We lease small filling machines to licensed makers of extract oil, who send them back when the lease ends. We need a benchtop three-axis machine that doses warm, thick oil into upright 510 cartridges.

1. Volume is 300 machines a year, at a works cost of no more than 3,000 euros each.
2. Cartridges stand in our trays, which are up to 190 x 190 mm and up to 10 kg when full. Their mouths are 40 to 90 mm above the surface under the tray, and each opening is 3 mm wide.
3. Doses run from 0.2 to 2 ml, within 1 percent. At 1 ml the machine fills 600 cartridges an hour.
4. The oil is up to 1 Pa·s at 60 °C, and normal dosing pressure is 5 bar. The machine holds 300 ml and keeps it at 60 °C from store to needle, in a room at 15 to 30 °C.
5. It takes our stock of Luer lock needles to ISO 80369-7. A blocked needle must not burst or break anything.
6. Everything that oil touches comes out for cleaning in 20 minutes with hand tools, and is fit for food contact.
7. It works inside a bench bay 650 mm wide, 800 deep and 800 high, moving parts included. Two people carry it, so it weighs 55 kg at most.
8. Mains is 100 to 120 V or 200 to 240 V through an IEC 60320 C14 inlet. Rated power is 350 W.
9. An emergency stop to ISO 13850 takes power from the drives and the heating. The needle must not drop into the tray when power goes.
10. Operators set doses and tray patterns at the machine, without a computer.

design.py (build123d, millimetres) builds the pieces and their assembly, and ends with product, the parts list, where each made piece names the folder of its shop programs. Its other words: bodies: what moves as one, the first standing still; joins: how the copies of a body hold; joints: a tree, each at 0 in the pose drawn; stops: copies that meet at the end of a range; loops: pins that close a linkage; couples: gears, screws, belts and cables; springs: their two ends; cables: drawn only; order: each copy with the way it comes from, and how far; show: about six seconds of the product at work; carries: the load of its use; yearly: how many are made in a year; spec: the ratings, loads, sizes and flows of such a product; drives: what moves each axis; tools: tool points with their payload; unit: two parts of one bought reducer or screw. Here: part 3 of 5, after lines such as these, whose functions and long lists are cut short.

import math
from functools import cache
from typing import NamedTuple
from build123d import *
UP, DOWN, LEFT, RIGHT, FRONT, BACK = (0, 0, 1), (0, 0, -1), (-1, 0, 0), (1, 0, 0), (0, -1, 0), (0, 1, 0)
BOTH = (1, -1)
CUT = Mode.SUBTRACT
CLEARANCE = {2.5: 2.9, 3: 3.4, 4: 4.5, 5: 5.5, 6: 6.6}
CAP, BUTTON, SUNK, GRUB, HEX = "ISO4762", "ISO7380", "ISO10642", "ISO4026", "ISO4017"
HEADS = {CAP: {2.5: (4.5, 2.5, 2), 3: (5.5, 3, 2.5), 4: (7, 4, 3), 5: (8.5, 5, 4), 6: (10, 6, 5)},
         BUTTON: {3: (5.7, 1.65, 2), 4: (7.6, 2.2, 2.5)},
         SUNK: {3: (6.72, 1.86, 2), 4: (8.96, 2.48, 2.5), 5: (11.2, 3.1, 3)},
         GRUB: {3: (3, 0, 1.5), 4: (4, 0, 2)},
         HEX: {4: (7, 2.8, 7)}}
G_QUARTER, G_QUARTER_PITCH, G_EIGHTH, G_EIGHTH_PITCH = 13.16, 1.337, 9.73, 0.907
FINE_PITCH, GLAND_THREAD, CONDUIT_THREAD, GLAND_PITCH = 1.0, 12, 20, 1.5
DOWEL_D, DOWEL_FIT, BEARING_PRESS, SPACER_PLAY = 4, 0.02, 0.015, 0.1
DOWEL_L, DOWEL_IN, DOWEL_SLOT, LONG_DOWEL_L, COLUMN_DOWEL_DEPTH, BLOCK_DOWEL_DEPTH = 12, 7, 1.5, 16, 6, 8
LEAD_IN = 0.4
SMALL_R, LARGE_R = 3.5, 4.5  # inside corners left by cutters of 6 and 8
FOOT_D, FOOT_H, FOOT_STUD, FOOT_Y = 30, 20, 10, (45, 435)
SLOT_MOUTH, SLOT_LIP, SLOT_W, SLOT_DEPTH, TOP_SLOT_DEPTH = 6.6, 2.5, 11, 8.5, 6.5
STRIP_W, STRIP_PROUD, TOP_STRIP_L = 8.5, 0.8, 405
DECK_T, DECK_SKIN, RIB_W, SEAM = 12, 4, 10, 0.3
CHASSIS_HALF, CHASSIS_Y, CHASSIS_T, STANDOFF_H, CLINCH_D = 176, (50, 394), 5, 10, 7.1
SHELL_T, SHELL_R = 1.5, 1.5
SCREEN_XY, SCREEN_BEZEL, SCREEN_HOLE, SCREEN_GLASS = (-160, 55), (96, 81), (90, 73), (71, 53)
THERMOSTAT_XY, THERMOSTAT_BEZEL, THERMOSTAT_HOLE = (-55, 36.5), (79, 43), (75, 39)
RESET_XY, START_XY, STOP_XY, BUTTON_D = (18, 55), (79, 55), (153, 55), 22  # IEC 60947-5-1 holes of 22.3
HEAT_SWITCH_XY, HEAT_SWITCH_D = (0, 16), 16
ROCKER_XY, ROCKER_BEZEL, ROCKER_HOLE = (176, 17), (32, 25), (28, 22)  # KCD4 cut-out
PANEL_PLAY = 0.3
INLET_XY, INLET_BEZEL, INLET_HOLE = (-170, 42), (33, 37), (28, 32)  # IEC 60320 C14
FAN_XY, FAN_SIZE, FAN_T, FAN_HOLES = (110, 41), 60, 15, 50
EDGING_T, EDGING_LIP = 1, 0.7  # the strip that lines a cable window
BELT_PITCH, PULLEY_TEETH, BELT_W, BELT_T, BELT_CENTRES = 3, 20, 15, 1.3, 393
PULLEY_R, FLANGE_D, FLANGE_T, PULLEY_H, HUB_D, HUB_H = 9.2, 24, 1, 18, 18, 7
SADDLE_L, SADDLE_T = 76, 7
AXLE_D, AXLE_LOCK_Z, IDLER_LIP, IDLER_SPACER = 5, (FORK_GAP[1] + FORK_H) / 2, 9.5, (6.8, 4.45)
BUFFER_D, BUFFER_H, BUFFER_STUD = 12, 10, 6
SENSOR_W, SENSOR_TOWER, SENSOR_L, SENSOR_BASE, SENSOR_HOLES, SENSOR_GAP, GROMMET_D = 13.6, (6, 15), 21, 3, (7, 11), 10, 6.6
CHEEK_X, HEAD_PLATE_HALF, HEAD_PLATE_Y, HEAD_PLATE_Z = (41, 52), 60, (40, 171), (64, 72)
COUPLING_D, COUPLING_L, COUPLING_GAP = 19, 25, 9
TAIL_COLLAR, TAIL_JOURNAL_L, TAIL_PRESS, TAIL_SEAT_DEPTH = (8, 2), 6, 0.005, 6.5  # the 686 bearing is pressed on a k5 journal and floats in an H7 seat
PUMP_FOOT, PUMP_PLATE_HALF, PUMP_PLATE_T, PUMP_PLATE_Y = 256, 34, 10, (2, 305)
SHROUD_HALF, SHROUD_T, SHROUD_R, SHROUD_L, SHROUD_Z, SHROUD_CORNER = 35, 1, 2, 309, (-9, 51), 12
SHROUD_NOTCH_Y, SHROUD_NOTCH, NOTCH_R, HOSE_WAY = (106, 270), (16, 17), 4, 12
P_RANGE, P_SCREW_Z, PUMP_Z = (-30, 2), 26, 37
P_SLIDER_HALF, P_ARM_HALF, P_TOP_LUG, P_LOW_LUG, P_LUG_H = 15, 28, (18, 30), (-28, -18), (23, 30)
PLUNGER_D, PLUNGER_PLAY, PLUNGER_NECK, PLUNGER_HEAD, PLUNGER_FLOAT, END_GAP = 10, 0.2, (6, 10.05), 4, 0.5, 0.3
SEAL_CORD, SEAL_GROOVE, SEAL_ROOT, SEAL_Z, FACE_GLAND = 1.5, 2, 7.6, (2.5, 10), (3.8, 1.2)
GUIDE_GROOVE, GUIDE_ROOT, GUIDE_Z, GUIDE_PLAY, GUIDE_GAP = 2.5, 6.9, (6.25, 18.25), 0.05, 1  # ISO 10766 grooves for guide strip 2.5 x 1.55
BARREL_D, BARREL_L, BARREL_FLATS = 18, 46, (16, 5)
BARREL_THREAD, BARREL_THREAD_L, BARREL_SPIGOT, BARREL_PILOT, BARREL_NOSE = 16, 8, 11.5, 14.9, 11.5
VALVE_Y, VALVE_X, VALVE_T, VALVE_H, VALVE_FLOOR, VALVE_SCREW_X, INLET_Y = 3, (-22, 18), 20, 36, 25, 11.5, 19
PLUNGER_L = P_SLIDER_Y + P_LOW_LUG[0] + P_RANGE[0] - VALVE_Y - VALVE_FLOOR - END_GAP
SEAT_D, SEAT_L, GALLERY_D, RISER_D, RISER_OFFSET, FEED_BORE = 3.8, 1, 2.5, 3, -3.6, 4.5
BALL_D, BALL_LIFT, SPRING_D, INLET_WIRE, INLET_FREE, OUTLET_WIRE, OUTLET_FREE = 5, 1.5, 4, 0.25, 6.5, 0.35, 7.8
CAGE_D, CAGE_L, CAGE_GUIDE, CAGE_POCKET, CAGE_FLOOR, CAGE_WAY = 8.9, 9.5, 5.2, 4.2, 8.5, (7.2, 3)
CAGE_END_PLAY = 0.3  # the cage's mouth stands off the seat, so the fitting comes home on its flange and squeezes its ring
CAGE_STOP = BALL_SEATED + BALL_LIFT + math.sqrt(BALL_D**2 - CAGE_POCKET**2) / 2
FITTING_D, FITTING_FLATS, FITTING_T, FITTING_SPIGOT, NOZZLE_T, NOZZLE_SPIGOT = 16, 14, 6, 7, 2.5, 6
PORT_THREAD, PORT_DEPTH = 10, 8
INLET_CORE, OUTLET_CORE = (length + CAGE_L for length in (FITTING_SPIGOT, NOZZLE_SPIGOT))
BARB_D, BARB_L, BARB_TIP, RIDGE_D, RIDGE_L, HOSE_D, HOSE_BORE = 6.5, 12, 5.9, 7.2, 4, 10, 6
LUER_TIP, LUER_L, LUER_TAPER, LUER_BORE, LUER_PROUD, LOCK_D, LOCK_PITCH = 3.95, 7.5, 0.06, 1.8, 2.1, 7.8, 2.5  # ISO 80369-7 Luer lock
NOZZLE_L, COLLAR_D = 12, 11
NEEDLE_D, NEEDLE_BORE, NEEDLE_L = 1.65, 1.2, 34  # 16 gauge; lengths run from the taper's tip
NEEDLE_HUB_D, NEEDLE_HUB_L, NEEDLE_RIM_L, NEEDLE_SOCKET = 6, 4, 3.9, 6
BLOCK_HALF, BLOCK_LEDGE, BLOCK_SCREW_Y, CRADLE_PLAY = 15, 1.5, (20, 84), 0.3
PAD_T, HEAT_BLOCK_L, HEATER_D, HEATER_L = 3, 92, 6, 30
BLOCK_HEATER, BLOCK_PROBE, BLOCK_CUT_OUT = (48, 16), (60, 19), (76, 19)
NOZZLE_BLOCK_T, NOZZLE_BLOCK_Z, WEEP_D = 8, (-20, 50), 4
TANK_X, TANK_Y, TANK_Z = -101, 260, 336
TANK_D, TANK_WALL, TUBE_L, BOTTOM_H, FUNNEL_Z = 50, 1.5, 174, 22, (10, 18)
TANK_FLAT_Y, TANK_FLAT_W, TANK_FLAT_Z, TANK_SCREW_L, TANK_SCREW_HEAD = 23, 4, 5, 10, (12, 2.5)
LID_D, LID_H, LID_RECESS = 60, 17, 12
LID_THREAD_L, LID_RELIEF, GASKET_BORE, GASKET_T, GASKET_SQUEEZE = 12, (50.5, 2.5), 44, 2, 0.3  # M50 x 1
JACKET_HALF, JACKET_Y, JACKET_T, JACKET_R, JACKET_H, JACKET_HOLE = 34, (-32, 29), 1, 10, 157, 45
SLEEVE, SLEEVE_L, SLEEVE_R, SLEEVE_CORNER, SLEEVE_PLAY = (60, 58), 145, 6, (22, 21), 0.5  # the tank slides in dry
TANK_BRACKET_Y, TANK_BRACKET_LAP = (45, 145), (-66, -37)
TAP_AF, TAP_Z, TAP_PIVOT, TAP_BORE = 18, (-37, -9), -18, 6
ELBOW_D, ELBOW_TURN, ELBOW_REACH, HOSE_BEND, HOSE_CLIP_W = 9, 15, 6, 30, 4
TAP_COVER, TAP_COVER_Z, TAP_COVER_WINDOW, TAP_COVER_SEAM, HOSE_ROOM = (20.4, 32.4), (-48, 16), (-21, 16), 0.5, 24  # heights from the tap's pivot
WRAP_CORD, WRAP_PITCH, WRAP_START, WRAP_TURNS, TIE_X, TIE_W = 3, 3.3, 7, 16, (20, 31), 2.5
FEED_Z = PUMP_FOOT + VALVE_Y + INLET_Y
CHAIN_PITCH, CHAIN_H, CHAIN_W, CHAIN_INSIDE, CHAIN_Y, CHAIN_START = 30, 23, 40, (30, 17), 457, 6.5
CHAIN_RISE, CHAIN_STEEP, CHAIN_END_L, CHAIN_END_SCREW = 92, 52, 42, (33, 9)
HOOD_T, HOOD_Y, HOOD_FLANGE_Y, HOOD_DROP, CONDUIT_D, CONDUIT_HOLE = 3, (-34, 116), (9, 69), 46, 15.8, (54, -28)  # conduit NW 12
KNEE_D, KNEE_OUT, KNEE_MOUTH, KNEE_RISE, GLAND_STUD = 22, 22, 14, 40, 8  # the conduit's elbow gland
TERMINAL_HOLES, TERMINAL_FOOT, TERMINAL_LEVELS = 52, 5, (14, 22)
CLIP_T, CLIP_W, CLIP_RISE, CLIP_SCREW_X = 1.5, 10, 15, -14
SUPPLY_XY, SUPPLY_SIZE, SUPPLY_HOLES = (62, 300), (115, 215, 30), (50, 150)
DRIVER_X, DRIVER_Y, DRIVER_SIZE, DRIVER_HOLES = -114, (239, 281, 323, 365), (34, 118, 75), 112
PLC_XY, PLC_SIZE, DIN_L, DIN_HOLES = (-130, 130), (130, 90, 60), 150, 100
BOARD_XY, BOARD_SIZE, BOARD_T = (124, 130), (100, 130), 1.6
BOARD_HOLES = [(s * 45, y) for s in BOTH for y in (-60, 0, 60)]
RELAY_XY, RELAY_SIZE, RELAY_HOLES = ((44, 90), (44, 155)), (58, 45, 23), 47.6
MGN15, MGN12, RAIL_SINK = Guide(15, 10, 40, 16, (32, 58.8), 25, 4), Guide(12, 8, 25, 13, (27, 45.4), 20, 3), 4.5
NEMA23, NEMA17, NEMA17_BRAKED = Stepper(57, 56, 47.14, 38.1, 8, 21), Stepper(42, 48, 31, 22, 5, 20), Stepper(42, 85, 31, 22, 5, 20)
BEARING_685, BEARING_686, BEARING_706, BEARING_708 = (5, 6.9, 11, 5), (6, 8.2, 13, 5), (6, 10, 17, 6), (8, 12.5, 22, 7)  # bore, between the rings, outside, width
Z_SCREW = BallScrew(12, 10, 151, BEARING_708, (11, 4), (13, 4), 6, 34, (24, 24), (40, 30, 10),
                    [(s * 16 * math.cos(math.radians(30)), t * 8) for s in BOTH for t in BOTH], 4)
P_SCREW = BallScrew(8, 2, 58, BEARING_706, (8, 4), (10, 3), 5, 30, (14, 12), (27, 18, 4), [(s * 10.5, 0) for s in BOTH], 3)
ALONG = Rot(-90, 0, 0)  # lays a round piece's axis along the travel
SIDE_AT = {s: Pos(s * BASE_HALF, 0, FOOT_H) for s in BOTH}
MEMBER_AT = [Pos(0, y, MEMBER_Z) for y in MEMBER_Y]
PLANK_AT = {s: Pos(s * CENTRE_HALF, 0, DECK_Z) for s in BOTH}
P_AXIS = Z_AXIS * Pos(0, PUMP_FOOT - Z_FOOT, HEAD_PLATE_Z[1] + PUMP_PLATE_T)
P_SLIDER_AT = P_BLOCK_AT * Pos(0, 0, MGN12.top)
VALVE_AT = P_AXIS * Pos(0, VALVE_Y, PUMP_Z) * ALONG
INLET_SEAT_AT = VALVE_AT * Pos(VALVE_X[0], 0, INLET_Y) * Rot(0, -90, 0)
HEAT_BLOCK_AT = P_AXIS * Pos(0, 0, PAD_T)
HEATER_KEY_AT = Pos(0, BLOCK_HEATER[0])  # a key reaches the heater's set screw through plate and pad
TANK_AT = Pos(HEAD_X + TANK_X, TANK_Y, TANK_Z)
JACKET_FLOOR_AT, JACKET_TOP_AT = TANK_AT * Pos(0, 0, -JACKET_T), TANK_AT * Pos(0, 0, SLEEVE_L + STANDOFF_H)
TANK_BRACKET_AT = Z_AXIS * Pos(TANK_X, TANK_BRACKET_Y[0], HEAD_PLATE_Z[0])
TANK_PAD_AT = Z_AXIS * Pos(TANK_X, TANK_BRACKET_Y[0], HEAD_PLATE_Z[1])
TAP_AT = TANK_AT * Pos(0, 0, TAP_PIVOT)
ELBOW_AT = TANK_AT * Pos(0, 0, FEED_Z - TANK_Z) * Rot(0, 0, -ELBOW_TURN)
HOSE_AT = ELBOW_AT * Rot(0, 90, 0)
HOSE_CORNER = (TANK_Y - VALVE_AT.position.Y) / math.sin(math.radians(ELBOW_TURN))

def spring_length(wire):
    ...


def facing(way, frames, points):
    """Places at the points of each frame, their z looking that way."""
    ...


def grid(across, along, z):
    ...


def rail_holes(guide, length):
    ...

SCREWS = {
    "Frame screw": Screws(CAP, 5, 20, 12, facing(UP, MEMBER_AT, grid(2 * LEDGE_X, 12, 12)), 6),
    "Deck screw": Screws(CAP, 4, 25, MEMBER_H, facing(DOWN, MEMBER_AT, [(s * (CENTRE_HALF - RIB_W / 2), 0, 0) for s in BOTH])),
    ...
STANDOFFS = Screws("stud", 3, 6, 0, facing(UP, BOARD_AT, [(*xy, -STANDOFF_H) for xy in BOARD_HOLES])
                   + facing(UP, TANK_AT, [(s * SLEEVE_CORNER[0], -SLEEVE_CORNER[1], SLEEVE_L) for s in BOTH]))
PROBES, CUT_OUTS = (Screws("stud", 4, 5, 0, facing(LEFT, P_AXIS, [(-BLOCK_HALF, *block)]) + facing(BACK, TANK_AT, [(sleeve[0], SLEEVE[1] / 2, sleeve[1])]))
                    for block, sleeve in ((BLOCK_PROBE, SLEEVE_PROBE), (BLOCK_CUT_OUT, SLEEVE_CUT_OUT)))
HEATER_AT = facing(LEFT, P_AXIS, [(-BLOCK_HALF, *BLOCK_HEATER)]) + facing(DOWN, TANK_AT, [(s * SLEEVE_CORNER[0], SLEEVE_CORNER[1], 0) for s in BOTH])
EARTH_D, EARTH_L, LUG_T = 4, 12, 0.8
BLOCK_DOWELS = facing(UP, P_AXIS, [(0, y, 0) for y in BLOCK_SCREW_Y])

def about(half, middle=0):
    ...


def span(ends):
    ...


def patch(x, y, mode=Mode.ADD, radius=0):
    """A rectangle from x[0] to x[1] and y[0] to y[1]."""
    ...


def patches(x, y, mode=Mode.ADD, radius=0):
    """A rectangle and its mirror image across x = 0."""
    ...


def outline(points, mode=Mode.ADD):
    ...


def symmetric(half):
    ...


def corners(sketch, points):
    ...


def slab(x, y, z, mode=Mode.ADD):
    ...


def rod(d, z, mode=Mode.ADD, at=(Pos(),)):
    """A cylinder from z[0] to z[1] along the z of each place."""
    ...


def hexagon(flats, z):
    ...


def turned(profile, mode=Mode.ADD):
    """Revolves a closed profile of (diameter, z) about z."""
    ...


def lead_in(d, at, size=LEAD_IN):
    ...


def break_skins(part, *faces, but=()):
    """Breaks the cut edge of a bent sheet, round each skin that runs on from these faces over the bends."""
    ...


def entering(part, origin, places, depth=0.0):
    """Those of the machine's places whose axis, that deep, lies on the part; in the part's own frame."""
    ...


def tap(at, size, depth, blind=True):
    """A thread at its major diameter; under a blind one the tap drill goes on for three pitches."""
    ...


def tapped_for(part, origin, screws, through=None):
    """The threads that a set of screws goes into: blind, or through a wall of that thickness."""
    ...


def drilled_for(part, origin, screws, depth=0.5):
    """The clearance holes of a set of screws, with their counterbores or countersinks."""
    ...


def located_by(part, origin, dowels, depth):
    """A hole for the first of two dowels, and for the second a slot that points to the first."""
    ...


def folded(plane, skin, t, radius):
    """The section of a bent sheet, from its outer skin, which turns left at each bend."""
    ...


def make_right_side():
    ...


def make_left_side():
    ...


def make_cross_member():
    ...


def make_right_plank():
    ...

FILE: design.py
def make_pump_slider():
    nut = facing(BACK, Pos(), [(0, P_TOP_LUG[1], P_SCREW_Z - MGN12.top)])
    with BuildPart() as part:
        with BuildSketch() as plan:
            outline(symmetric([(P_SLIDER_HALF, P_LOW_LUG[0]), (P_SLIDER_HALF, P_TOP_LUG[0]), (P_ARM_HALF, P_TOP_LUG[0]), (P_ARM_HALF, P_TOP_LUG[1])]))
            fillet(corners(plan, symmetric([(P_SLIDER_HALF, P_TOP_LUG[0])])), LARGE_R)
        extrude(amount=SADDLE_T)
        for lug, height in zip((P_TOP_LUG, P_LOW_LUG), P_LUG_H):
            slab(about(P_SLIDER_HALF), lug, (0, height))
        rod(P_SCREW.nut[0] + 0.2, (-span(P_TOP_LUG), 0), CUT, nut)
        lead_in(P_SCREW.nut[0] + 0.2, nut)
        with BuildSketch(Plane.XZ.offset(-P_LOW_LUG[0])), Locations((0, P_LUG_H[1])):
            SlotCenterToCenter(2 * (P_LUG_H[1] + MGN12.top - PUMP_Z), PLUNGER_NECK[0] + 2 * PLUNGER_FLOAT, rotation=90)
        extrude(amount=span(P_LOW_LUG), dir=BACK, mode=CUT)
        drilled_for(part, P_SLIDER_AT, "Pump slider screw")
        for screws in ("Pump nut screw", "Flag screw"):
            tapped_for(part, P_SLIDER_AT, screws)
    return part.part


def make_plunger():
    """It runs on two guide rings, and its neck floats in the slider's fork, which can only push and pull."""
    d, neck, head = PLUNGER_D - PLUNGER_PLAY, PLUNGER_NECK[0], PLUNGER_L + PLUNGER_NECK[1]
    rings = sorted([(z, SEAL_GROOVE, SEAL_ROOT) for z in SEAL_Z] + [(z, GUIDE_GROOVE, GUIDE_ROOT) for z in GUIDE_Z])
    grooves = [point for z, width, root in rings for point in ((d, z - width / 2), (root, z - width / 2), (root, z + width / 2), (d, z + width / 2))]
    with BuildPart() as part:
        turned([(0, 0), (d - 1, 0), (d, 0.5), *grooves, (d, PLUNGER_L), (neck, PLUNGER_L), (neck, head), (d, head),
                (d, head + PLUNGER_HEAD - 0.5), (d - 1, head + PLUNGER_HEAD), (0, head + PLUNGER_HEAD)])
    return part.part


def spigot(thread, length):
    """A fine thread under a shoulder at z = 0, from its tip to its relief."""
    root = thread - 1.5 * FINE_PITCH
    return [(root, -length), (thread, 0.75 * FINE_PITCH - length), (thread, -1.5 * FINE_PITCH), (root, -1.5 * FINE_PITCH), (root, 0)]


def spanner_flats(flats, z):
    for s in BOTH:
        slab(about(flats), (s * flats / 2, s * flats), z, CUT)


def make_barrel():
    """Bored through: its nose stands on the valve body's floor, which the plunger all but touches."""
    thread, gland = spigot(BARREL_THREAD, BARREL_THREAD_L), FACE_GLAND[1] - BARREL_SPIGOT
    with BuildPart() as part:
        turned([(PLUNGER_D, -BARREL_SPIGOT), (BARREL_NOSE, -BARREL_SPIGOT), (BARREL_NOSE, gland), (BARREL_PILOT, gland), (BARREL_PILOT, -BARREL_THREAD_L), *thread[1:],
                (BARREL_D, 0), (BARREL_D, BARREL_L - 0.5), (BARREL_D - 1, BARREL_L), (PLUNGER_D + 1.4, BARREL_L), (PLUNGER_D, BARREL_L - 2)])
        spanner_flats(BARREL_FLATS[0], (BARREL_L - BARREL_FLATS[1], BARREL_L))
    return part.part


def make_valve_body():
    """Oil comes up into the barrel by one hole and leaves by another, so each full stroke drives the air out ahead of it."""
    top, bottom, side = facing(UP, Pos(), [(0, 0, VALVE_H)]), facing(DOWN, Pos(), [(0, 0, 0)]), facing(LEFT, Pos(), [(VALVE_X[0], 0, INLET_Y)])
    with BuildPart() as part:
        slab(VALVE_X, about(VALVE_T / 2), (0, VALVE_H))
        for port, thread, core in ((top, BARREL_THREAD, VALVE_H - VALVE_FLOOR), (bottom, PORT_THREAD, OUTLET_CORE), (side, PORT_THREAD, INLET_CORE)):
            rod(thread, (-PORT_DEPTH, 0), CUT, port)
            rod(thread - FINE_PITCH, (-core, 0), CUT, port)
        rod(PORT_THREAD + FACE_GLAND[0], (-FACE_GLAND[1], 0), CUT, bottom + side)
        rod(SEAT_D, (VALVE_X[0] - RISER_OFFSET, 0), CUT, side)
        rod(RISER_D, (INLET_Y - 1, VALVE_FLOOR), CUT, [Pos(RISER_OFFSET, 0)])
        rod(SEAT_D, (-OUTLET_CORE - SEAT_L, 0), CUT, bottom)
        rod(GALLERY_D, (0, VALVE_FLOOR), CUT)
        drilled_for(part, VALVE_AT, "Valve body screw")
    return part.part


def barb_end(tip):
    """The ridge that keeps the hose on, and its lead-in."""
    return [(BARB_D, tip - RIDGE_L), (RIDGE_D, tip - RIDGE_L), (BARB_TIP, tip)]


def make_inlet_seat():
    tip, throat = FITTING_T + BARB_L, 2 * SEAT_L - FITTING_SPIGOT
    with BuildPart() as part:
        turned([(SEAT_D, -FITTING_SPIGOT), *spigot(PORT_THREAD, FITTING_SPIGOT), (FITTING_D, 0), (FITTING_D, FITTING_T), (BARB_D, FITTING_T),
                *barb_end(tip), (FEED_BORE, tip), (FEED_BORE, throat), (SEAT_D, throat)])
        spanner_flats(FITTING_FLATS, (1, FITTING_T))
    return part.part


def make_valve_cage():
    """It guides the ball and stops it on the spring pocket's rim; the oil goes round both, through the slot."""
    with BuildPart() as part:
        turned([(CAGE_GUIDE, CAGE_END_PLAY), (CAGE_D, CAGE_END_PLAY), (CAGE_D, CAGE_L - LEAD_IN), (CAGE_D - 2 * LEAD_IN, CAGE_L), (0, CAGE_L), (0, CAGE_FLOOR),
                (CAGE_POCKET, CAGE_FLOOR), (CAGE_POCKET, CAGE_STOP), (CAGE_GUIDE, CAGE_STOP)])
        with BuildSketch():
            SlotOverall(*CAGE_WAY)
        extrude(amount=CAGE_L, mode=CUT)
    return part.part


def valve_spring(wire):
    with BuildPart() as part:
        rod(SPRING_D, (0, spring_length(wire)))
        rod(SPRING_D - 2 * wire, (0, spring_length(wire)), CUT)
    return part.part


def make_valve_spring():
    return valve_spring(INLET_WIRE)


def make_outlet_spring():
    return valve_spring(OUTLET_WIRE)


def make_heat_block():
    """Its ledge backs the valve body against the plunger's thrust; the cradle is open, so the wet end lifts out for cleaning."""
    back, step = PUMP_Z - VALVE_T / 2 - PAD_T, VALVE_Y + VALVE_H + 1
    with BuildPart() as part:
        with BuildSketch(Plane.YZ):
            patch((0, HEAT_BLOCK_L), (0, back))
            patch((0, VALVE_Y), (0, back + BLOCK_LEDGE))
            patch((step, HEAT_BLOCK_L), (0, back + VALVE_T))
        extrude(amount=BLOCK_HALF, both=True)
        with BuildSketch(Plane.XZ.offset(-step)), Locations((0, back + VALVE_T)):
            SlotCenterToCenter(VALVE_T, BARREL_D + CRADLE_PLAY, rotation=90)
        extrude(amount=HEAT_BLOCK_L - step, dir=BACK, mode=CUT)
        rod(HEATER_D + DOWEL_FIT, (-2 * BLOCK_HALF, 0), CUT, entering(part, HEAT_BLOCK_AT, HEATER_AT))
        tap(facing(DOWN, Pos(), [(0, BLOCK_HEATER[0], 0)]), 3, BLOCK_HEATER[1] - PAD_T, blind=False)
        for screws in ("Heat block screw", "Valve body screw", "Nozzle block screw", PROBES, CUT_OUTS):
            tapped_for(part, HEAT_BLOCK_AT, screws)
        located_by(part, HEAT_BLOCK_AT, BLOCK_DOWELS, PAD_T + BLOCK_DOWEL_DEPTH)
    return part.part


def make_nozzle_block():
    """It warms the nozzle; a needle that leaks shows at the hole in its front."""
    with BuildPart() as part:
        slab(about(BLOCK_HALF), (-NOZZLE_BLOCK_T, 0), NOZZLE_BLOCK_Z)
        rod(COLLAR_D + 0.5, (-NOZZLE_BLOCK_T, 0), CUT, [Pos(0, 0, PUMP_Z) * ALONG])
        rod(WEEP_D, (PUMP_Z, NOZZLE_BLOCK_Z[1]), CUT, [Pos(0, -NOZZLE_BLOCK_T / 2)])
        drilled_for(part, P_AXIS, "Nozzle block screw")
    return part.part

def pad(half, y, origin, screws, *key_holes):
    """A hard laminate that keeps the heat out of the plate behind, and doesn't creep under the screws."""
    with BuildPart() as part:
        with BuildSketch():
            patch(about(half), y, radius=2)
            for place in key_holes:
                with Locations(place):
                    Circle(CLEARANCE[4] / 2, mode=CUT)
        extrude(amount=PAD_T)
        rod(CLEARANCE[4], (-SCREWS[screws].grip, 0), CUT, entering(part, origin, SCREWS[screws].seats, SCREWS[screws].grip - 1))
    return part.part


def make_pump_pad():
    return pad(BLOCK_HALF, (PUMP_PLATE_Y[0], HEAT_BLOCK_L), P_AXIS, "Heat block screw", HEATER_KEY_AT, *(Pos(0, y) for y in BLOCK_SCREW_Y))


def make_shroud(brushed=True):
    back, front = SHROUD_Z
    bend, gap = SHROUD_R + SHROUD_T, 0.2
    knee = SHROUD_CORNER + bend * math.tan(math.radians(22.5))
    with BuildPart() as part:
        extrude(folded(Plane.XZ.offset(-knee), symmetric([(SHROUD_HALF, back), (SHROUD_HALF, front)]), SHROUD_T, SHROUD_R), amount=SHROUD_L - bend - knee, dir=BACK)
        roof = [(SHROUD_L, back), (SHROUD_L, front), (SHROUD_L - 2 * bend, front)]
        extrude(folded(Plane.YZ, roof, SHROUD_T, SHROUD_R), amount=SHROUD_HALF - bend - gap, both=True)
        slab(about(SHROUD_HALF - SHROUD_T - gap), (SHROUD_L - SHROUD_T, SHROUD_L), (back, front - bend - 1))
        flap = [(SHROUD_HALF - SHROUD_CORNER, 0), (SHROUD_HALF, SHROUD_CORNER), (SHROUD_HALF, knee + bend)]
        extrude(folded(Plane.XY.offset(back), flap, SHROUD_T, SHROUD_R), amount=front - bend - gap - back, dir=UP)
        for s in BOTH:
            slab((s * (SHROUD_HALF - SHROUD_T), s * SHROUD_HALF), (SHROUD_L - bend, SHROUD_L), (back, front - bend - 1))
        with BuildSketch(Plane.XY.offset(front)):
            outline(symmetric([(SHROUD_HALF - SHROUD_CORNER, 0), (SHROUD_HALF - bend - gap, SHROUD_CORNER - bend - gap), (SHROUD_HALF - bend - gap, knee)]))
        extrude(amount=-SHROUD_T)
        with BuildSketch(Plane.YZ.offset(-SHROUD_HALF)):  # open to the rear, so that it comes off over the hose and the leads
            patch((0, VALVE_Y + INLET_Y + HOSE_WAY / 2), (2 * back, PUMP_Z + HOSE_WAY / 2), radius=NOTCH_R)
            for y in SHROUD_NOTCH_Y:
                patch(about(SHROUD_NOTCH[0] / 2, y), (2 * back, SHROUD_NOTCH[1]), radius=NOTCH_R)
        extrude(amount=SHROUD_T, mode=CUT)
        drilled_for(part, P_AXIS, "Shroud screw")
        if brushed:
            seams = part.edges().filter_by(Axis.Z).filter_by_position(Axis.Y, *about(gap, SHROUD_L - SHROUD_T))  # under the roof, where neither brush nor hand reaches
            break_skins(part, *part.faces().sort_by(SortBy.AREA)[-2:], but=seams)
    return part.part


# Reservoir
def make_tank_bracket():
    t, (near, far) = span(HEAD_PLATE_Z), (x - TANK_X for x in TANK_BRACKET_LAP)
    with BuildPart() as part:
        with BuildSketch(Plane.XZ):
            patch((-SLEEVE[0] / 2, -HEAD_PLATE_HALF - 0.5 - TANK_X), (0, t))
            patch((near, far), (t, 2 * t))
        extrude(amount=span(TANK_BRACKET_Y), dir=BACK)
        for screws in ("Tank bracket screw", "Sleeve screw"):
            drilled_for(part, TANK_BRACKET_AT, screws)
        for screws in ("Terminal screw", "Conduit clip screw"):
            tapped_for(part, TANK_BRACKET_AT, screws, through=t)
    return part.part


def make_tank_pad():
    return pad(SLEEVE[0] / 2, (0, 60), TANK_PAD_AT, "Sleeve screw")


def make_tank_sleeve():
    with BuildPart() as part:
        with BuildSketch() as section:
            Rectangle(*SLEEVE)
            fillet(section.vertices().group_by(Axis.Y)[0], SLEEVE_R)
            Circle((TANK_D + SLEEVE_PLAY) / 2, mode=CUT)
        extrude(amount=SLEEVE_L)
        rod(HEATER_D + DOWEL_FIT, (-HEATER_L - 2, 0), CUT, entering(part, TANK_AT, HEATER_AT))
        tap(facing(BACK, Pos(), [(s * SLEEVE_CORNER[0], SLEEVE[1] / 2, HEATER_L / 2) for s in BOTH]), 3, SLEEVE[1] / 2 - SLEEVE_CORNER[1], blind=False)
        tap(facing(BACK, Pos(), [(0, SLEEVE[1] / 2, TANK_FLAT_Z)]), 3, SLEEVE[1] / 2, blind=False)
        for screws in ("Sleeve screw", "Jacket screw", STANDOFFS, PROBES, CUT_OUTS):
            tapped_for(part, TANK_AT, screws)
    return part.part


def make_jacket(brushed=True):
    with BuildPart() as part:
        skin = symmetric([(-JACKET_HALF, JACKET_Y[1]), (-JACKET_HALF, JACKET_Y[0])])
        extrude(folded(Plane.XY, skin, JACKET_T, JACKET_R), amount=JACKET_H, dir=UP)
        if brushed:
            break_skins(part, *part.faces().sort_by(Axis.Y)[:2])
    return part.part


def jacket_plate(hole, origin):
    with BuildPart() as part:
        with BuildSketch() as plan:
            patch(about(JACKET_HALF - JACKET_T), (JACKET_Y[0] + JACKET_T, JACKET_Y[1]))
            fillet(plan.vertices().group_by(Axis.Y)[0], JACKET_R)
            Circle(hole / 2, mode=CUT)
        extrude(amount=JACKET_T)
        drilled_for(part, origin, "Jacket screw")
    return part.part


def make_jacket_top():
    return jacket_plate(TANK_D + 1, JACKET_TOP_AT)


def make_jacket_floor():
    """The tank stands on the rim of a hole that its tap and elbow pass through."""
    plate = jacket_plate(JACKET_HOLE, JACKET_FLOOR_AT)
    with BuildPart() as part:
        add(plate)
        rod(HEATER_D + 2, (0, JACKET_T), CUT, entering(part, JACKET_FLOOR_AT, HEATER_AT))
    return part.part


def make_tank_tube():
    bore = TANK_D - 2 * TANK_WALL
    with BuildPart() as part:
        turned([(bore, 0), (TANK_D, 0), (TANK_D, TUBE_L - LEAD_IN), (TANK_D - 2 * LEAD_IN, TUBE_L), (bore, TUBE_L)])
    return part.part


def make_tank_bottom():
    """Its neck is butt-welded right through to the tube, so no crevice is left inside."""
    bore = TANK_D - 2 * TANK_WALL
    with BuildPart() as part:
        turned([(G_QUARTER, 0), (TANK_D - 1, 0), (TANK_D, 0.5), (TANK_D, BOTTOM_H),
                (bore, BOTTOM_H), (bore, FUNNEL_Z[1]), (G_QUARTER, FUNNEL_Z[0])])  # Rp1/4
        with BuildSketch(Plane.YZ):
            patch((TANK_FLAT_Y, TANK_D), about(TANK_FLAT_W / 2, TANK_FLAT_Z))  # the thumb screw's flat: the tank neither lifts nor turns with its lid
        extrude(amount=TANK_D / 2, both=True, mode=CUT)
    return part.part


def make_tank_lid():
    relief, end = LID_RELIEF[0], LID_RECESS - LID_RELIEF[1]
    with BuildPart() as part:
        turned([(G_EIGHTH, LID_RECESS), (relief, LID_RECESS), (relief, end), (TANK_D, end), (TANK_D, 0.5), (TANK_D + 1, 0), (LID_D - 1, 0), (LID_D, 0.5),
                (LID_D, LID_H - 1), (LID_D - 2, LID_H), (G_EIGHTH, LID_H)])  # G1/8
    return part.part


# Bought pieces
@cache
def make_screw(kind, size, length):
    across, high, key = HEADS[kind][size]
    tip, top = 0.12 * size, high if kind in (CAP, BUTTON) else 0
    head = {CAP: [(size, 0), (across, 0), (across, 0.9 * high), (0.9 * across, high)],
            BUTTON: [(size, 0), (across, 0), (across, 0.15 * high), (0.9 * across, 0.4 * high), (0.45 * across, high)],
            SUNK: [(size, -high), (across, 0)]}.get(kind, [(size, 0)])
    with BuildPart() as part:
        turned([(0, -length), (size - 2 * tip, -length), (size, tip - length), *head, (0, top)])
        if kind == HEX:
            hexagon(key, (0, high))
        else:
            with BuildSketch(Plane.XY.offset(top)):
                RegularPolygon(key / 2, 6, major_radius=False)
            extrude(amount=-0.6 * key, mode=CUT)
    return part.part


def make_tank_screw():
    with BuildPart() as part:
        rod(3, (-TANK_SCREW_L, 0))
        rod(TANK_SCREW_HEAD[0], (0, TANK_SCREW_HEAD[1]))
    return part.part


def make_nut(thread, flats, height):
    with BuildPart() as part:
        hexagon(flats, (0, height))
        rod(thread, (0, height), CUT)
    return part.part


def make_locking_nut():
    with BuildPart() as part:
        hexagon(7, (0, 3.2))
        rod(6.2, (0, 5))
        rod(4, (0, 5), CUT)
    return part.part


def make_pin(d, length):
    with BuildPart() as part:
        rod(d, (0, length))
        chamfer(part.edges().filter_by(GeomType.CIRCLE), 0.1 * d)
    return part.part


def make_ring(bore, outside, width):
    with BuildPart() as part:
        rod(outside, (0, width))
        rod(bore, (0, width), CUT)
    return part.part


def make_inner_ring(bearing):
    return make_ring(bearing[0], bearing[1], bearing[3])


def make_outer_ring(bearing):
    return make_ring(bearing[1] + 0.1, bearing[2], bearing[3])


def make_o_ring(bore):
    with BuildPart() as part:
        Torus((bore + SEAL_CORD) / 2, SEAL_CORD / 2)
    return part.part


def make_guide_ring():
    with BuildPart() as part:
        with BuildSketch():
            Circle((PLUNGER_D - GUIDE_PLAY) / 2)
            Circle(GUIDE_ROOT / 2, mode=CUT)
            patch(about(GUIDE_GAP / 2), (0, PLUNGER_D), CUT)
        extrude(amount=GUIDE_GROOVE - GUIDE_PLAY)
    return part.part


def make_foot():
    with BuildPart() as part:
        turned([(0, -FOOT_STUD), (6, -FOOT_STUD), (6, 0), (FOOT_D - 6, 0), (FOOT_D, 3), (FOOT_D - 4, FOOT_H), (0, FOOT_H)])
    return part.part


def make_buffer():
    with BuildPart() as part:
        turned([(0, -BUFFER_STUD), (3, -BUFFER_STUD), (3, 0), (BUFFER_D, 0), (BUFFER_D, BUFFER_H), (0, BUFFER_H)])
    return part.part


def make_standoff():
    with BuildPart() as part:
        hexagon(5.5, (0, STANDOFF_H))
        rod(3, (-STANDOFFS.length, 0))
        rod(3, (3, STANDOFF_H), CUT)
    return part.part


def make_slot_nut():
    with BuildPart() as part:
        slab((-5, 0), about(10), about(SLOT_W / 2 - 0.3))
        rod(6, (-5, 0), CUT, [Rot(0, 90, 0)])
    return part.part


def make_slot_strip(length):
    mouth = SLOT_MOUTH / 2
    with BuildPart() as part:
        with BuildSketch(Plane.XZ):
            outline(symmetric([(STRIP_W / 2 - 0.6, STRIP_PROUD), (STRIP_W / 2, 0), (mouth, 0), (mouth, -SLOT_LIP), (mouth + 0.35, -SLOT_LIP - 0.1),
                               (mouth - 0.2, -SLOT_LIP - 1.8), (mouth - 0.7, -SLOT_LIP - 1.8), (mouth - 0.7, 0)]))
        extrude(amount=length, dir=BACK)
    return part.part


def rail_section(guide, play=0.0):
    """The rail's outline, with a ball groove on each flank."""
    half, top = guide.width / 2 + play, guide.height + play
    return symmetric([(half, 0), (half, guide.height - 4), (half - 1, guide.height - 3), (half, guide.height - 2), (half, top)])


def make_rail(guide, length):
    seats = [Pos(*p) for p in rail_holes(guide, length)]
    with BuildPart() as part:
        with BuildSketch(Plane.XZ):
            outline(rail_section(guide))
        extrude(amount=length, dir=BACK)
        rod(3.5, (-guide.height, 0), CUT, seats)
        rod(6, (0, RAIL_SINK), CUT, seats)
    return part.part


def make_block(guide):
    width, length = guide.block
    with BuildPart() as part:
        slab(about(width / 2), about(length / 2 - 7), (guide.skirt, guide.top))
        slab(about(width / 2 - 0.3), about(length / 2), (guide.skirt, guide.top - 0.4))  # end caps and wipers
        with BuildSketch(Plane.XZ):
            outline(rail_section(guide, 0.04))
        extrude(amount=length, both=True, mode=CUT)
        rod(3, (-4, 0), CUT, [Pos(*p) for p in grid(guide.holes, guide.holes, guide.top)])
    return part.part


def make_stepper(motor):
    holes = [Pos(*p) for p in grid(motor.holes, motor.holes, 0)]
    with BuildPart() as part:
        with BuildSketch() as frame:
            Rectangle(motor.frame, motor.frame)
            chamfer(frame.vertices(), 3)
        extrude(amount=-motor.length)
        rod(motor.pilot, (0, 1.6))
        rod(motor.shaft + 0.1, (-40, 1.6), CUT)
        rod(0.6 * motor.frame + 0.5, (-36.5, -7.5), CUT)
        if motor is NEMA23:
            rod(5, (-5, 0), CUT, holes)
            with BuildSketch(Plane.XY.offset(-5)), GridLocations(motor.frame, motor.frame, 2, 2):
                RectangleRounded(20, 20, 4)
            extrude(amount=-motor.length, mode=CUT)
        else:
            rod(3, (-5, 0), CUT, holes)
    return part.part


def make_rotor(motor):
    with BuildPart() as part:
        rod(motor.shaft, (-40, motor.shaft_l))
        rod(0.6 * motor.frame, (-36, -8))
        slab((motor.shaft / 2 - 0.5, motor.shaft), about(motor.shaft), (2, motor.shaft_l), CUT)
    return part.part


def toothed_wheel():
    end, face = PULLEY_H / 2, PULLEY_H / 2 - FLANGE_T
    with BuildSketch() as teeth:
        Circle(PULLEY_R)
        with PolarLocations(PULLEY_R - 0.3, PULLEY_TEETH, start_angle=9):
            Circle(0.95, mode=CUT)
    extrude(teeth.sketch, amount=face, both=True)
    for s in BOTH:
        rod(FLANGE_D, (s * face, s * end))


def make_pulley():
    end = PULLEY_H / 2
    with BuildPart() as part:
        toothed_wheel()
        rod(HUB_D, (-end - HUB_H, -end))
        rod(NEMA23.shaft, (-end - HUB_H, end), CUT)
        rod(4, (0, HUB_D / 2), CUT, facing(RIGHT, Pos(), [(0, 0, -end - HUB_H / 2)]))
    return part.part


def make_idler():
    end, seat = PULLEY_H / 2, BEARING_685[2] - BEARING_PRESS
    with BuildPart() as part:
        toothed_wheel()
        rod(IDLER_LIP, (-end, end), CUT)
        rod(seat, (-BEARING_685[3], end), CUT)
        lead_in(seat, [Pos(0, 0, end)])
    return part.part


def make_belt():  # its back only, without the teeth
    with BuildPart() as part:
        with BuildSketch(), Locations((0, -BELT_CENTRES / 2)):
            SlotCenterToCenter(BELT_CENTRES, 2 * (PULLEY_R + BELT_T), rotation=90)
            SlotCenterToCenter(BELT_CENTRES, 2 * PULLEY_R, rotation=90, mode=CUT)
        extrude(amount=BELT_W / 2, both=True)
    return part.part


def lock_seat(screw):
    return 2 * screw.bearing[3] + screw.spacer[1]


def make_ball_screw(screw):
    with BuildPart() as part:
        rod(screw.d, (-screw.thread_l, 0))
        rod(screw.bearing[0], (0, lock_seat(screw) + screw.lock_nut[1]))
        rod(screw.journal, (0, screw.end))
        if screw is Z_SCREW:
            journal, shoulder = BEARING_686[0] + TAIL_PRESS, -screw.thread_l - TAIL_COLLAR[1]
            rod(TAIL_COLLAR[0], (shoulder, 0))  # it stops the inner ring, clear of the outer
            rod(journal, (shoulder - TAIL_JOURNAL_L, 0))
            chamfer(part.edges().sort_by(Axis.Z)[0], LEAD_IN)
    return part.part


def make_ball_nut(screw):
    across, flats, t = screw.flange
    with BuildPart() as part:
        with BuildSketch():
            Circle(across / 2)
            Rectangle(across, flats, mode=Mode.INTERSECT)
            with Locations(*screw.nut_holes):
                Circle(CLEARANCE[screw.nut_screw] / 2, mode=CUT)
        extrude(amount=t)
        rod(screw.nut[0], (-screw.nut[1], 0))
        rod(screw.d + 0.1, (-screw.nut[1], t), CUT)
    return part.part


def make_coupling(screw):
    with BuildPart() as part:
        turned([(NEMA17.shaft, 0), (COUPLING_D, 0), (COUPLING_D, -9), (COUPLING_D - 3, -9), (COUPLING_D - 3, 9 - COUPLING_L), (COUPLING_D, 9 - COUPLING_L),
                (COUPLING_D, -COUPLING_L), (screw.journal, -COUPLING_L), (screw.journal, -COUPLING_L / 2), (NEMA17.shaft, -COUPLING_L / 2)])
        for hub in ((-8, 0), (-COUPLING_L, 8 - COUPLING_L)):
            slab((-COUPLING_D, 0), about(0.4), hub, CUT)
    return part.part


def make_home_switch():
    length, height = SENSOR_TOWER
    with BuildPart() as part:
        slab(about(SENSOR_W / 2), (-length / 2, SENSOR_L - length / 2), (0, SENSOR_BASE))
        slab(about(SENSOR_W / 2), about(length / 2), (0, height))
        slab(about(2.5), about(length / 2), (height - 9, height), CUT)
        rod(CLEARANCE[3], (0, SENSOR_BASE), CUT, [Pos(s * SENSOR_HOLES[0] / 2, SENSOR_HOLES[1]) for s in BOTH])
    return part.part


def chain_piece(x, eye=None, pin=None, floor=None, bar=None, screw=None):
    """Two side plates that are full over x, with an outer ear round the eye and an inner ear round the pin, and the bars between them."""
    inner, outer, high, clear = CHAIN_INSIDE[0] / 2, CHAIN_W / 2, about(CHAIN_H / 2), CHAIN_INSIDE[1] / 2
    split = (inner + outer) / 2
    with BuildPart() as part:
        slab(floor, about(inner), (-CHAIN_H / 2, -clear))
        if bar:
            slab(bar, about(inner), (clear, CHAIN_H / 2))
        if screw:
            rod(CLEARANCE[3], high, CUT, [Pos(screw, s * CHAIN_END_SCREW[1]) for s in BOTH])
        for s in BOTH:
            slab(x, (s * inner, s * outer), high)
            if eye is not None:
                ear, axis = (s * (split + 0.1), s * outer), [Pos(eye, 0) * ALONG]
                slab((eye, x[0]), ear, high)
                rod(CHAIN_H, ear, at=axis)
                rod(6.2, ear, CUT, axis)
            if pin is not None:
                ear, axis = (s * inner, s * (split - 0.1)), [Pos(pin, 0) * ALONG]
                slab((x[1], pin), ear, high)
                rod(CHAIN_H, ear, at=axis)
                rod(6, (s * inner, s * outer), at=axis)
    return part.part


def make_chain_link():
    middle = CHAIN_PITCH / 2
    return chain_piece(about(3, middle), eye=0, pin=CHAIN_PITCH, floor=about(13, middle), bar=about(8, middle))


def make_fixed_anchor():
    return chain_piece((-CHAIN_END_L, -12), pin=0, floor=(-CHAIN_END_L, -2), screw=-CHAIN_END_SCREW[0])


def make_moving_anchor():
    return chain_piece((12, CHAIN_END_L), eye=0, floor=(2, CHAIN_END_L), screw=CHAIN_END_SCREW[0])


def make_gland(thread, bore):
    with BuildPart() as part:
        hexagon(thread + 3, (0, 3.5))
        turned([(0, -GLAND_STUD), (thread, -GLAND_STUD), (thread, 5.5), (thread + 4, 5.5), (thread + 4, 16), (bore + 3, 22), (0, 22)])
        rod(bore, (-GLAND_STUD, 22), CUT)
    return part.part


def make_conduit_gland():
    with BuildPart() as part:
        hexagon(CONDUIT_THREAD + 4, (0, 3.5))
        rod(CONDUIT_THREAD, (-GLAND_STUD, 0))
        rod(CONDUIT_D - 1, (-GLAND_STUD, 3.5), CUT)
        with BuildLine(Plane.YZ) as knee:
            FilletPolyline((0, 3.5), (0, KNEE_OUT), (-KNEE_MOUTH, KNEE_OUT), radius=KNEE_D / 2 + 0.5)
        with BuildSketch(Plane.XY.offset(3.5)):
            Circle(KNEE_D / 2)
            Circle(CONDUIT_D / 2 + 0.2, mode=CUT)
        sweep(path=knee.line)
    return part.part


def make_grommet():
    bore, lip = GROMMET_D - 2, GROMMET_D + 1
    with BuildPart() as part:
        turned([(bore, 1), (lip + 1, 1), (lip + 1, 0), (GROMMET_D, 0), (GROMMET_D, -DECK_T), (lip, -DECK_T), (bore + 1, -DECK_T - 2), (bore, -DECK_T - 2)])
    return part.part


def make_edging(size, radius, wall, half=False):
    """A channel strip laid round a window's edge, or round half of it for a notch."""
    with BuildPart() as part:
        for grow, z, mode in ((EDGING_LIP, (-EDGING_LIP, 0), Mode.ADD), (0, (0, wall), Mode.ADD), (EDGING_LIP, (wall, wall + EDGING_LIP), Mode.ADD),
                              (-EDGING_T, (-EDGING_LIP, wall + EDGING_LIP), CUT)):
            with BuildSketch(Plane.XY.offset(z[0])):
                RectangleRounded(size[0] + 2 * grow, size[1] + 2 * grow, radius + grow)
            extrude(amount=span(z), mode=mode)
        if half:
            split(bisect_by=Plane.YZ.offset(1))
    return part.part


def make_conduit_clip():
    eye = [Pos(0, 0, CLIP_RISE) * ALONG]
    with BuildPart() as part:
        slab((CLIP_SCREW_X - 4, 0), about(CLIP_W / 2), (0, CLIP_T))
        slab(about(3), about(CLIP_W / 2), (0, CLIP_RISE))
        rod(CONDUIT_D + 2 * CLIP_T - 0.2, about(CLIP_W / 2), at=eye)
        rod(CONDUIT_D, about(CLIP_W / 2), CUT, eye)
        rod(CLEARANCE[3], (0, CLIP_T), CUT, [Pos(CLIP_SCREW_X, 0)])
    return part.part


def make_spare_plug():
    with BuildPart() as part:
        turned([(0, 0), (8, 0), (10, 2), (10, 8), (12.5, 10), (12.5, 19), (15, 19), (15, 27), (12, 27), (12, 22), (10, 22), (10, 33), (0, 33)])
    return part.part


def make_tie_mount():
    with BuildPart() as part:
        slab((0, 1.5), about(8), about(5))
        slab((0, 5), about(4), about(3))
        slab((1.5, 3.5), about(2.5), about(3), CUT)
    return part.part


def make_terminal_strip():
    with BuildPart() as part:
        slab(about(30), about(8), (0, TERMINAL_FOOT))
        for half, top in zip((8, 4), TERMINAL_LEVELS):
            slab(about(22), about(half), (0, top))
            rod(2.6, (top - 4, top), CUT, [Pos(3.5 * k - 19.25, s * (half - 2)) for k in range(12) for s in BOTH])
        rod(CLEARANCE[3], (0, TERMINAL_FOOT), CUT, [Pos(s * TERMINAL_HOLES / 2, 0) for s in BOTH])
    return part.part


def make_nozzle():
    root, collar = NOZZLE_L - LUER_L, NOZZLE_L - LUER_PROUD
    with BuildPart() as part:
        turned([(FEED_BORE, -NOZZLE_SPIGOT), *spigot(PORT_THREAD, NOZZLE_SPIGOT), (FITTING_D, 0), (FITTING_D, NOZZLE_T), (COLLAR_D, NOZZLE_T), (COLLAR_D, collar), (LOCK_D, collar),
                (LOCK_D, root), (LUER_TIP + LUER_TAPER * LUER_L, root), (LUER_TIP, NOZZLE_L), (LUER_BORE, NOZZLE_L), (LUER_BORE, NOZZLE_T), (FEED_BORE, NOZZLE_T - 1)])
        spanner_flats(FITTING_FLATS, (1, NOZZLE_T))
    return part.part


def make_needle():
    mouth, top, hub = LUER_TIP + LUER_TAPER * NEEDLE_SOCKET, -NEEDLE_SOCKET, NEEDLE_HUB_L
    with BuildPart() as part:
        turned([(mouth, top), (LOCK_D, top), (LOCK_D, top + NEEDLE_RIM_L), (NEEDLE_HUB_D, top + NEEDLE_RIM_L), (NEEDLE_HUB_D, hub), (3, hub + 1.5), (NEEDLE_D, hub + 2.5),
                (NEEDLE_D, NEEDLE_L), (NEEDLE_BORE, NEEDLE_L), (NEEDLE_BORE, hub), (LUER_BORE, hub - 1), (LUER_BORE, 2.5), (LUER_TIP, 1.5), (LUER_TIP, 0)])
    return part.part


def make_heater():
    with BuildPart() as part:
        rod(HEATER_D, (-HEATER_L, 0))
    return part.part


def make_thermocouple():
    with BuildPart() as part:
        hexagon(7, (0, 5))
        rod(4, (-PROBES.length, 0))
    return part.part


def make_cut_out():
    with BuildPart() as part:
        turned([(0, -CUT_OUTS.length), (4, -CUT_OUTS.length), (4, 0), (16, 0), (16, 4), (14, 4), (14, 9), (0, 9)])
    return part.part


def make_tap_body():
    low, high = (z - TAP_PIVOT for z in TAP_Z)
    with BuildPart() as part:
        hexagon(TAP_AF, (low, high))
        turned([(0, low), (TAP_AF, low), (TAP_AF + 4, low + 1.2), (TAP_AF + 4, high - 1.2), (TAP_AF, high), (0, high)], Mode.INTERSECT)
        rod(G_QUARTER, (high, 8 - TAP_PIVOT))
        rod(TAP_BORE, (low, 8 - TAP_PIVOT), CUT)
        rod(G_EIGHTH, (low, low + 9), CUT)
        Sphere(5.55, mode=CUT)
        rod(5.1, (-TAP_AF, 0), CUT, [ALONG])
        slab((0, 4), (-TAP_AF / 2 - 2, -TAP_AF / 2), (3, 5))  # the lug that the handle stops on
    return part.part


def make_tap_ball():
    with BuildPart() as part:
        Sphere(5.5)
        rod(5, (-TAP_AF / 2 - 7, 0), at=[ALONG])
        rod(TAP_BORE, about(6), CUT)
    return part.part


def make_tap_handle():
    face = -TAP_AF / 2 - 2.3
    with BuildPart() as part:
        with BuildSketch(Plane.YZ):
            outline([(face, 0), (face, -19), (face - 7, -19), (face - 9, 0)])
        extrude(amount=3.5, both=True)
        rod(13, (face - 9, face), at=[ALONG])
        for x, z in (((-3, 0), (3, 5.5)), ((3, 5), (-6, -4))):
            slab(x, (face - 2, face + 2), z)
        rod(5, (-TAP_AF / 2 - 7, 0), CUT, [ALONG])
    return part.part


def make_tap_cover():
    """A foam sleeve wrapped round tap and elbow; it leaves the handle's swing and the hose free."""
    bore, outside = TAP_COVER
    with BuildPart() as part:
        rod(outside, TAP_COVER_Z)
        rod(bore, TAP_COVER_Z, CUT)
        slab(about(outside), (-outside, 1 - TAP_AF / 2), TAP_COVER_WINDOW, CUT)
        slab((0, outside), about(TAP_COVER_SEAM / 2), TAP_COVER_Z, CUT)
        rod(HOSE_ROOM, (ELBOW_REACH, outside), CUT, [TAP_AT.inverse() * HOSE_AT])
    return part.part


def make_elbow():
    top, across = TANK_Z + TAP_Z[0] - FEED_Z, [Rot(0, 90, 0)]
    with BuildPart() as part:
        turned([(0, -ELBOW_D / 2), (ELBOW_D - 2, -ELBOW_D / 2), (ELBOW_D, 1 - ELBOW_D / 2), (ELBOW_D, top - 3), (G_EIGHTH, top - 3), (G_EIGHTH, top + 7), (0, top + 7)])
        rod(BARB_D, (0, ELBOW_REACH + BARB_L - RIDGE_L), at=across)
        with Locations(across[0] * Pos(0, 0, ELBOW_REACH + BARB_L - RIDGE_L / 2)):
            Cone(RIDGE_D / 2, BARB_TIP / 2, RIDGE_L)
        rod(TAP_BORE, (-2.5, top + 7), CUT)
        rod(FEED_BORE, (0, ELBOW_REACH + BARB_L), CUT, across)
    return part.part


def hose_way():
    end = (ELBOW_AT.inverse() * INLET_SEAT_AT * Pos(0, 0, FITTING_T + 0.5)).position
    with BuildLine() as way:
        FilletPolyline((ELBOW_REACH, 0), (HOSE_CORNER, 0), (end.X, end.Y), radius=HOSE_BEND)
    return way.wire()


def make_hose():
    path = hose_way()
    with BuildPart() as part:
        with BuildSketch(Plane.YZ.offset(ELBOW_REACH)):
            Circle(HOSE_D / 2)
            Circle(HOSE_BORE / 2, mode=CUT)
        sweep(path=path)
    return part.part


def make_hose_clip():
    with BuildPart() as part:
        with BuildSketch():
            Circle((HOSE_D + 1) / 2)
            patches((1.5, 2.1), (0, HOSE_D))  # the ears that open it
            Circle((HOSE_D - 0.2) / 2, mode=CUT)
        extrude(amount=HOSE_CLIP_W)
    return part.part


def make_hose_heater():
    path, radius, points = hose_way(), (HOSE_D + WRAP_CORD) / 2 - 0.1, []
    for angle in range(0, 360 * WRAP_TURNS + 1, 45):
        share = (WRAP_START + WRAP_PITCH * angle / 360) / path.length
        points.append(path @ share + Vector(0, 0, radius).rotate(Axis((0, 0, 0), path % share), angle))
    with BuildPart() as part:
        with BuildLine() as turns:
            Spline(*points)
        with BuildSketch(Plane(turns.line @ 0, z_dir=turns.line % 0)):
            Circle(WRAP_CORD / 2)
        sweep(path=turns.line, is_frenet=True)
    return part.part


def make_wrap_tie():
    inside = HOSE_D / 2 + WRAP_CORD - 0.4
    with BuildPart() as part:
        rod(2 * inside + 2, about(TIE_W / 2))
        slab((-inside - 4, 0), about(2.2), about(2.2))
        rod(2 * inside, about(TIE_W), CUT)
    return part.part


def make_vent():
    with BuildPart() as part:
        hexagon(11, (0, 6))
        turned([(0, -5), (G_EIGHTH, -5), (G_EIGHTH, 9), (0, 9)])
        rod(4, (-5, 9), CUT)
        rod(6, (4, 9), CUT)
    return part.part


def make_vent_collar():
    with BuildPart() as part:
        turned([(4, 4), (6, 4), (6, 10.5), (10.5, 10.5), (10.5, 12), (9, 13), (4, 13)])
    return part.part


def panel_case(bezel, hole, proud, depth):
    """The case of a snap-in panel unit: bezel, body and a sprung barb on each side."""
    half = (hole[0] - PANEL_PLAY) / 2
    with BuildSketch() as face:
        RectangleRounded(*bezel, 2)
    extrude(face.sketch, amount=proud)
    slab(about(half), about((hole[1] - PANEL_PLAY) / 2), (-depth, 0))
    with BuildSketch(Plane.XZ) as barbs:
        for s in BOTH:
            outline([(s * half, -SHELL_T), (s * (half + 0.6), -SHELL_T), (s * half, -SHELL_T - 6)])
    extrude(barbs.sketch, amount=4, both=True)
    for s in BOTH:
        slab((s * (half - 2.5), s * (half - 1)), about(5), (-14, -0.5), CUT)
        slab((s * (half - 1), s * half), about(5), (-1, -0.5), CUT)
        for t in BOTH:
            slab((s * (half - 1), s * half), (t * 4, t * 5), (-14, -0.5), CUT)


def make_touchscreen():
    with BuildPart() as part:
        panel_case(SCREEN_BEZEL, SCREEN_HOLE, 4, 30)
        chamfer(part.faces().sort_by(Axis.Z)[-1].edges(), 1)
        slab(about(SCREEN_GLASS[0] / 2), about(SCREEN_GLASS[1] / 2), (2.5, 4), CUT)
        rod(2, (3.5, 4), CUT, [Pos(x, 33) for x in (18, 26, 34)])
    return part.part


def make_pane(width, height):
    with BuildPart() as part:
        slab(about(width / 2), about(height / 2), (0, 1))
    return part.part


THERMOSTAT_WINDOW, THERMOSTAT_KEYS = (34, 28), ((-27, 12), (-27, 0), (-27, -12), (27, -10))


def make_thermostat():
    with BuildPart() as part:
        panel_case(THERMOSTAT_BEZEL, THERMOSTAT_HOLE, 2, 24)
        slab(about(THERMOSTAT_WINDOW[0] / 2), about(THERMOSTAT_WINDOW[1] / 2), (1.5, 2), CUT)
        rod(7, (0, 3), at=[Pos(*xy) for xy in THERMOSTAT_KEYS])
    return part.part


def make_rocker_switch():
    with BuildPart() as part:
        panel_case(ROCKER_BEZEL, ROCKER_HOLE, 2, 22)
        slab(about(12), about(9), (-3, 2), CUT)
        with GridLocations(12, 10, 2, 2):
            slab(about(0.4), about(3.15), (-30, -22))
    return part.part


def make_rocker():
    with BuildPart() as part:
        with BuildSketch(Plane.XZ):
            outline([(-12, -3), (12, -3), (11, 6), (0, 3), (-12, 2.5)])
        extrude(amount=8.8, both=True)
    return part.part


def make_mains_inlet():
    with BuildPart() as part:
        panel_case(INLET_BEZEL, INLET_HOLE, 2.5, 40)
        with BuildSketch(Plane.XY.offset(2.5)):
            outline(symmetric([(12.2, -3), (12.2, 8), (7, 13.3)]))
        extrude(amount=-17, mode=CUT)
        for x, y in ((-7, 3), (7, 3), (0, 7)):
            slab(about(1, x), about(2, y), (-14.5, -1))
        slab(about(11), (-14, -6), (2.5, 3.5))
    return part.part


BUTTON_STROKE = 3


def button_case(thread, collar, height, depth):
    """A panel button's collar, threaded barrel and contact block, with the room that its plunger moves in."""
    with BuildPart() as part:
        turned([(0, -depth), (thread - 2, -depth), (thread - 2, -14), (thread, -14), (thread, 0), (collar, 0), (collar, height), (8.2, height),
                (8.2, -4), (11, -4), (11, -6 - BUTTON_STROKE), (0, -6 - BUTTON_STROKE)])
    return part.part


def button_cap(crown):
    """The plunger, under a crown given from its underside round to its middle."""
    with BuildPart() as part:
        turned([(0, -6), (10.8, -6), (10.8, -4), (8, -4), (8, crown[0][1]), *crown])
    return part.part


def make_button_case():
    return button_case(BUTTON_D, 30, 5, 42)


def make_button_bezel():
    with BuildPart() as part:
        turned([(23.4, 5), (29, 5), (29, 10.5), (27, 12.5), (23.4, 12.5)])
    return part.part


def make_button_cap():
    return button_cap([(23, 8.5), (23, 11.5), (21, 12.2), (0, 12.2)])


def make_stop_case():
    return button_case(BUTTON_D, 31, 11, 45)


def make_mushroom():
    return button_cap([(30, 14.5), (40, 17), (40, 24), (37, 27), (24, 28.5), (0, 29)])


def make_heat_switch():
    return button_case(HEAT_SWITCH_D, 19, 6, 26)


def make_heat_button():
    return button_cap([(16, 9.2), (16, 11), (14, 12), (0, 12)])


def make_fan():
    with BuildPart() as part:
        with BuildSketch(Plane.XY.offset(-SHELL_T)):
            RectangleRounded(FAN_SIZE, FAN_SIZE, 4)
            Circle(FAN_SIZE / 2 - 2, mode=CUT)
            Circle(13)
            with PolarLocations(FAN_SIZE / 3, 7):
                Rectangle(18, 2.5, rotation=15)
            with GridLocations(FAN_HOLES, FAN_HOLES, 2, 2):
                Circle(2, mode=CUT)
        extrude(amount=-FAN_T)
    return part.part

def make_power_supply():
    width, length, height = SUPPLY_SIZE
    with BuildPart() as part:
        slab(about(width / 2), about(length / 2), (0, height))
        slab(about(width / 2 - 2), (-length / 2, 16 - length / 2), (16, height), CUT)
        rod(6, (16, 18), at=[Pos(9.5 * k, 8 - length / 2) for k in range(-4, 5)])
        rod(56, (height - 1, height), CUT, [Pos(15, 55)])
        rod(4, (0, 6), CUT, [Pos(*p) for p in grid(*SUPPLY_HOLES, 0)])
    return part.part


def make_stepper_driver():
    width, length, height = DRIVER_SIZE
    with BuildPart() as part:
        slab(about(width / 2), about(length / 2), (0, 4))
        slab(about(width / 2), about(length / 2 - 9), (0, height - 12))
        for plug in ((-46, -12), (12, 46)):
            slab((0, 12), plug, (0, height))
        for z in range(10, 60, 10):
            slab((-width / 2, 8 - width / 2), about(length / 2), (z, z + 6), CUT)
        with BuildSketch(), GridLocations(0, length, 1, 2):
            SlotCenterToCenter(length - DRIVER_HOLES, CLEARANCE[4], rotation=90)
        extrude(amount=4, mode=CUT)
    return part.part


def make_din_rail():  # EN 60715, 35 x 7.5
    with BuildPart() as part:
        with BuildSketch(Plane.YZ):
            outline(symmetric([(13.5, 0), (13.5, 6.5), (17.5, 6.5), (17.5, 7.5), (12.5, 7.5), (12.5, 1)]))
        extrude(amount=DIN_L / 2, both=True)
        rod(CLEARANCE[4], (0, 1), CUT, [Pos(s * DIN_HOLES / 2, 0) for s in BOTH])
    return part.part


def make_plc():
    length, width, height = PLC_SIZE
    with BuildPart() as part:
        with BuildSketch(Plane.YZ):
            outline(symmetric([(17.5, 7.5), (17.5, 6.5), (16.9, 6.5), (17.5, 4), (width / 2, 4), (width / 2, height - 20), (width / 2 - 14, height - 20), (width / 2 - 14, height)]))
        extrude(amount=length / 2, both=True)
        rod(5, (height - 20, height - 18), at=[Pos(7.6 * k, s * (width / 2 - 7)) for k in range(-7, 8) for s in BOTH])
    return part.part


def make_solid_state_relay():
    length, width, height = RELAY_SIZE
    with BuildPart() as part:
        slab(about(length / 2), about(width / 2), (0, height))
        for s in BOTH:
            slab((s * (RELAY_HOLES / 2 - 5), s * length), about(5), (4, height), CUT)
        rod(7, (height, height + 2), at=[Pos(*p) for p in grid(44, 28, 0)])
        rod(CLEARANCE[4], (0, 4), CUT, [Pos(s * RELAY_HOLES / 2, 0) for s in BOTH])
    return part.part


def make_earth_lug():
    with BuildPart() as part:
        rod(8, (0, LUG_T))
        slab((0, 16), about(2), (0, LUG_T))
        slab((8, 16), about(2), (0, 4))
        rod(4.3, (0, LUG_T), CUT)
    return part.part


def make_relay_board():
    with BuildPart() as part:
        with BuildSketch():
            Rectangle(*BOARD_SIZE)
            with Locations(*BOARD_HOLES):
                Circle(1.6, mode=CUT)
        extrude(amount=BOARD_T)
    return part.part


def each(places, piece):
    return [place * piece for place in places]


def stacked(place, *heights):
    return [place * Pos(0, 0, z) for z in heights]


def screws(name):
    return each(SCREWS[name].seats, make_screw(*SCREWS[name][:3]))


def dowels(places, length=DOWEL_L):
    return each([place * Pos(0, 0, -DOWEL_IN) for place in places], make_pin(DOWEL_D, length))


if __name__ == "__main__":
    assembly = Compound(children=[
        SIDE_AT[1] * make_right_side(),  # Right side-1
        SIDE_AT[-1] * make_left_side(),  # Left side-1
        *each(MEMBER_AT, make_cross_member()),  # Cross member
        PLANK_AT[1] * make_right_plank(),  # Right plank-1
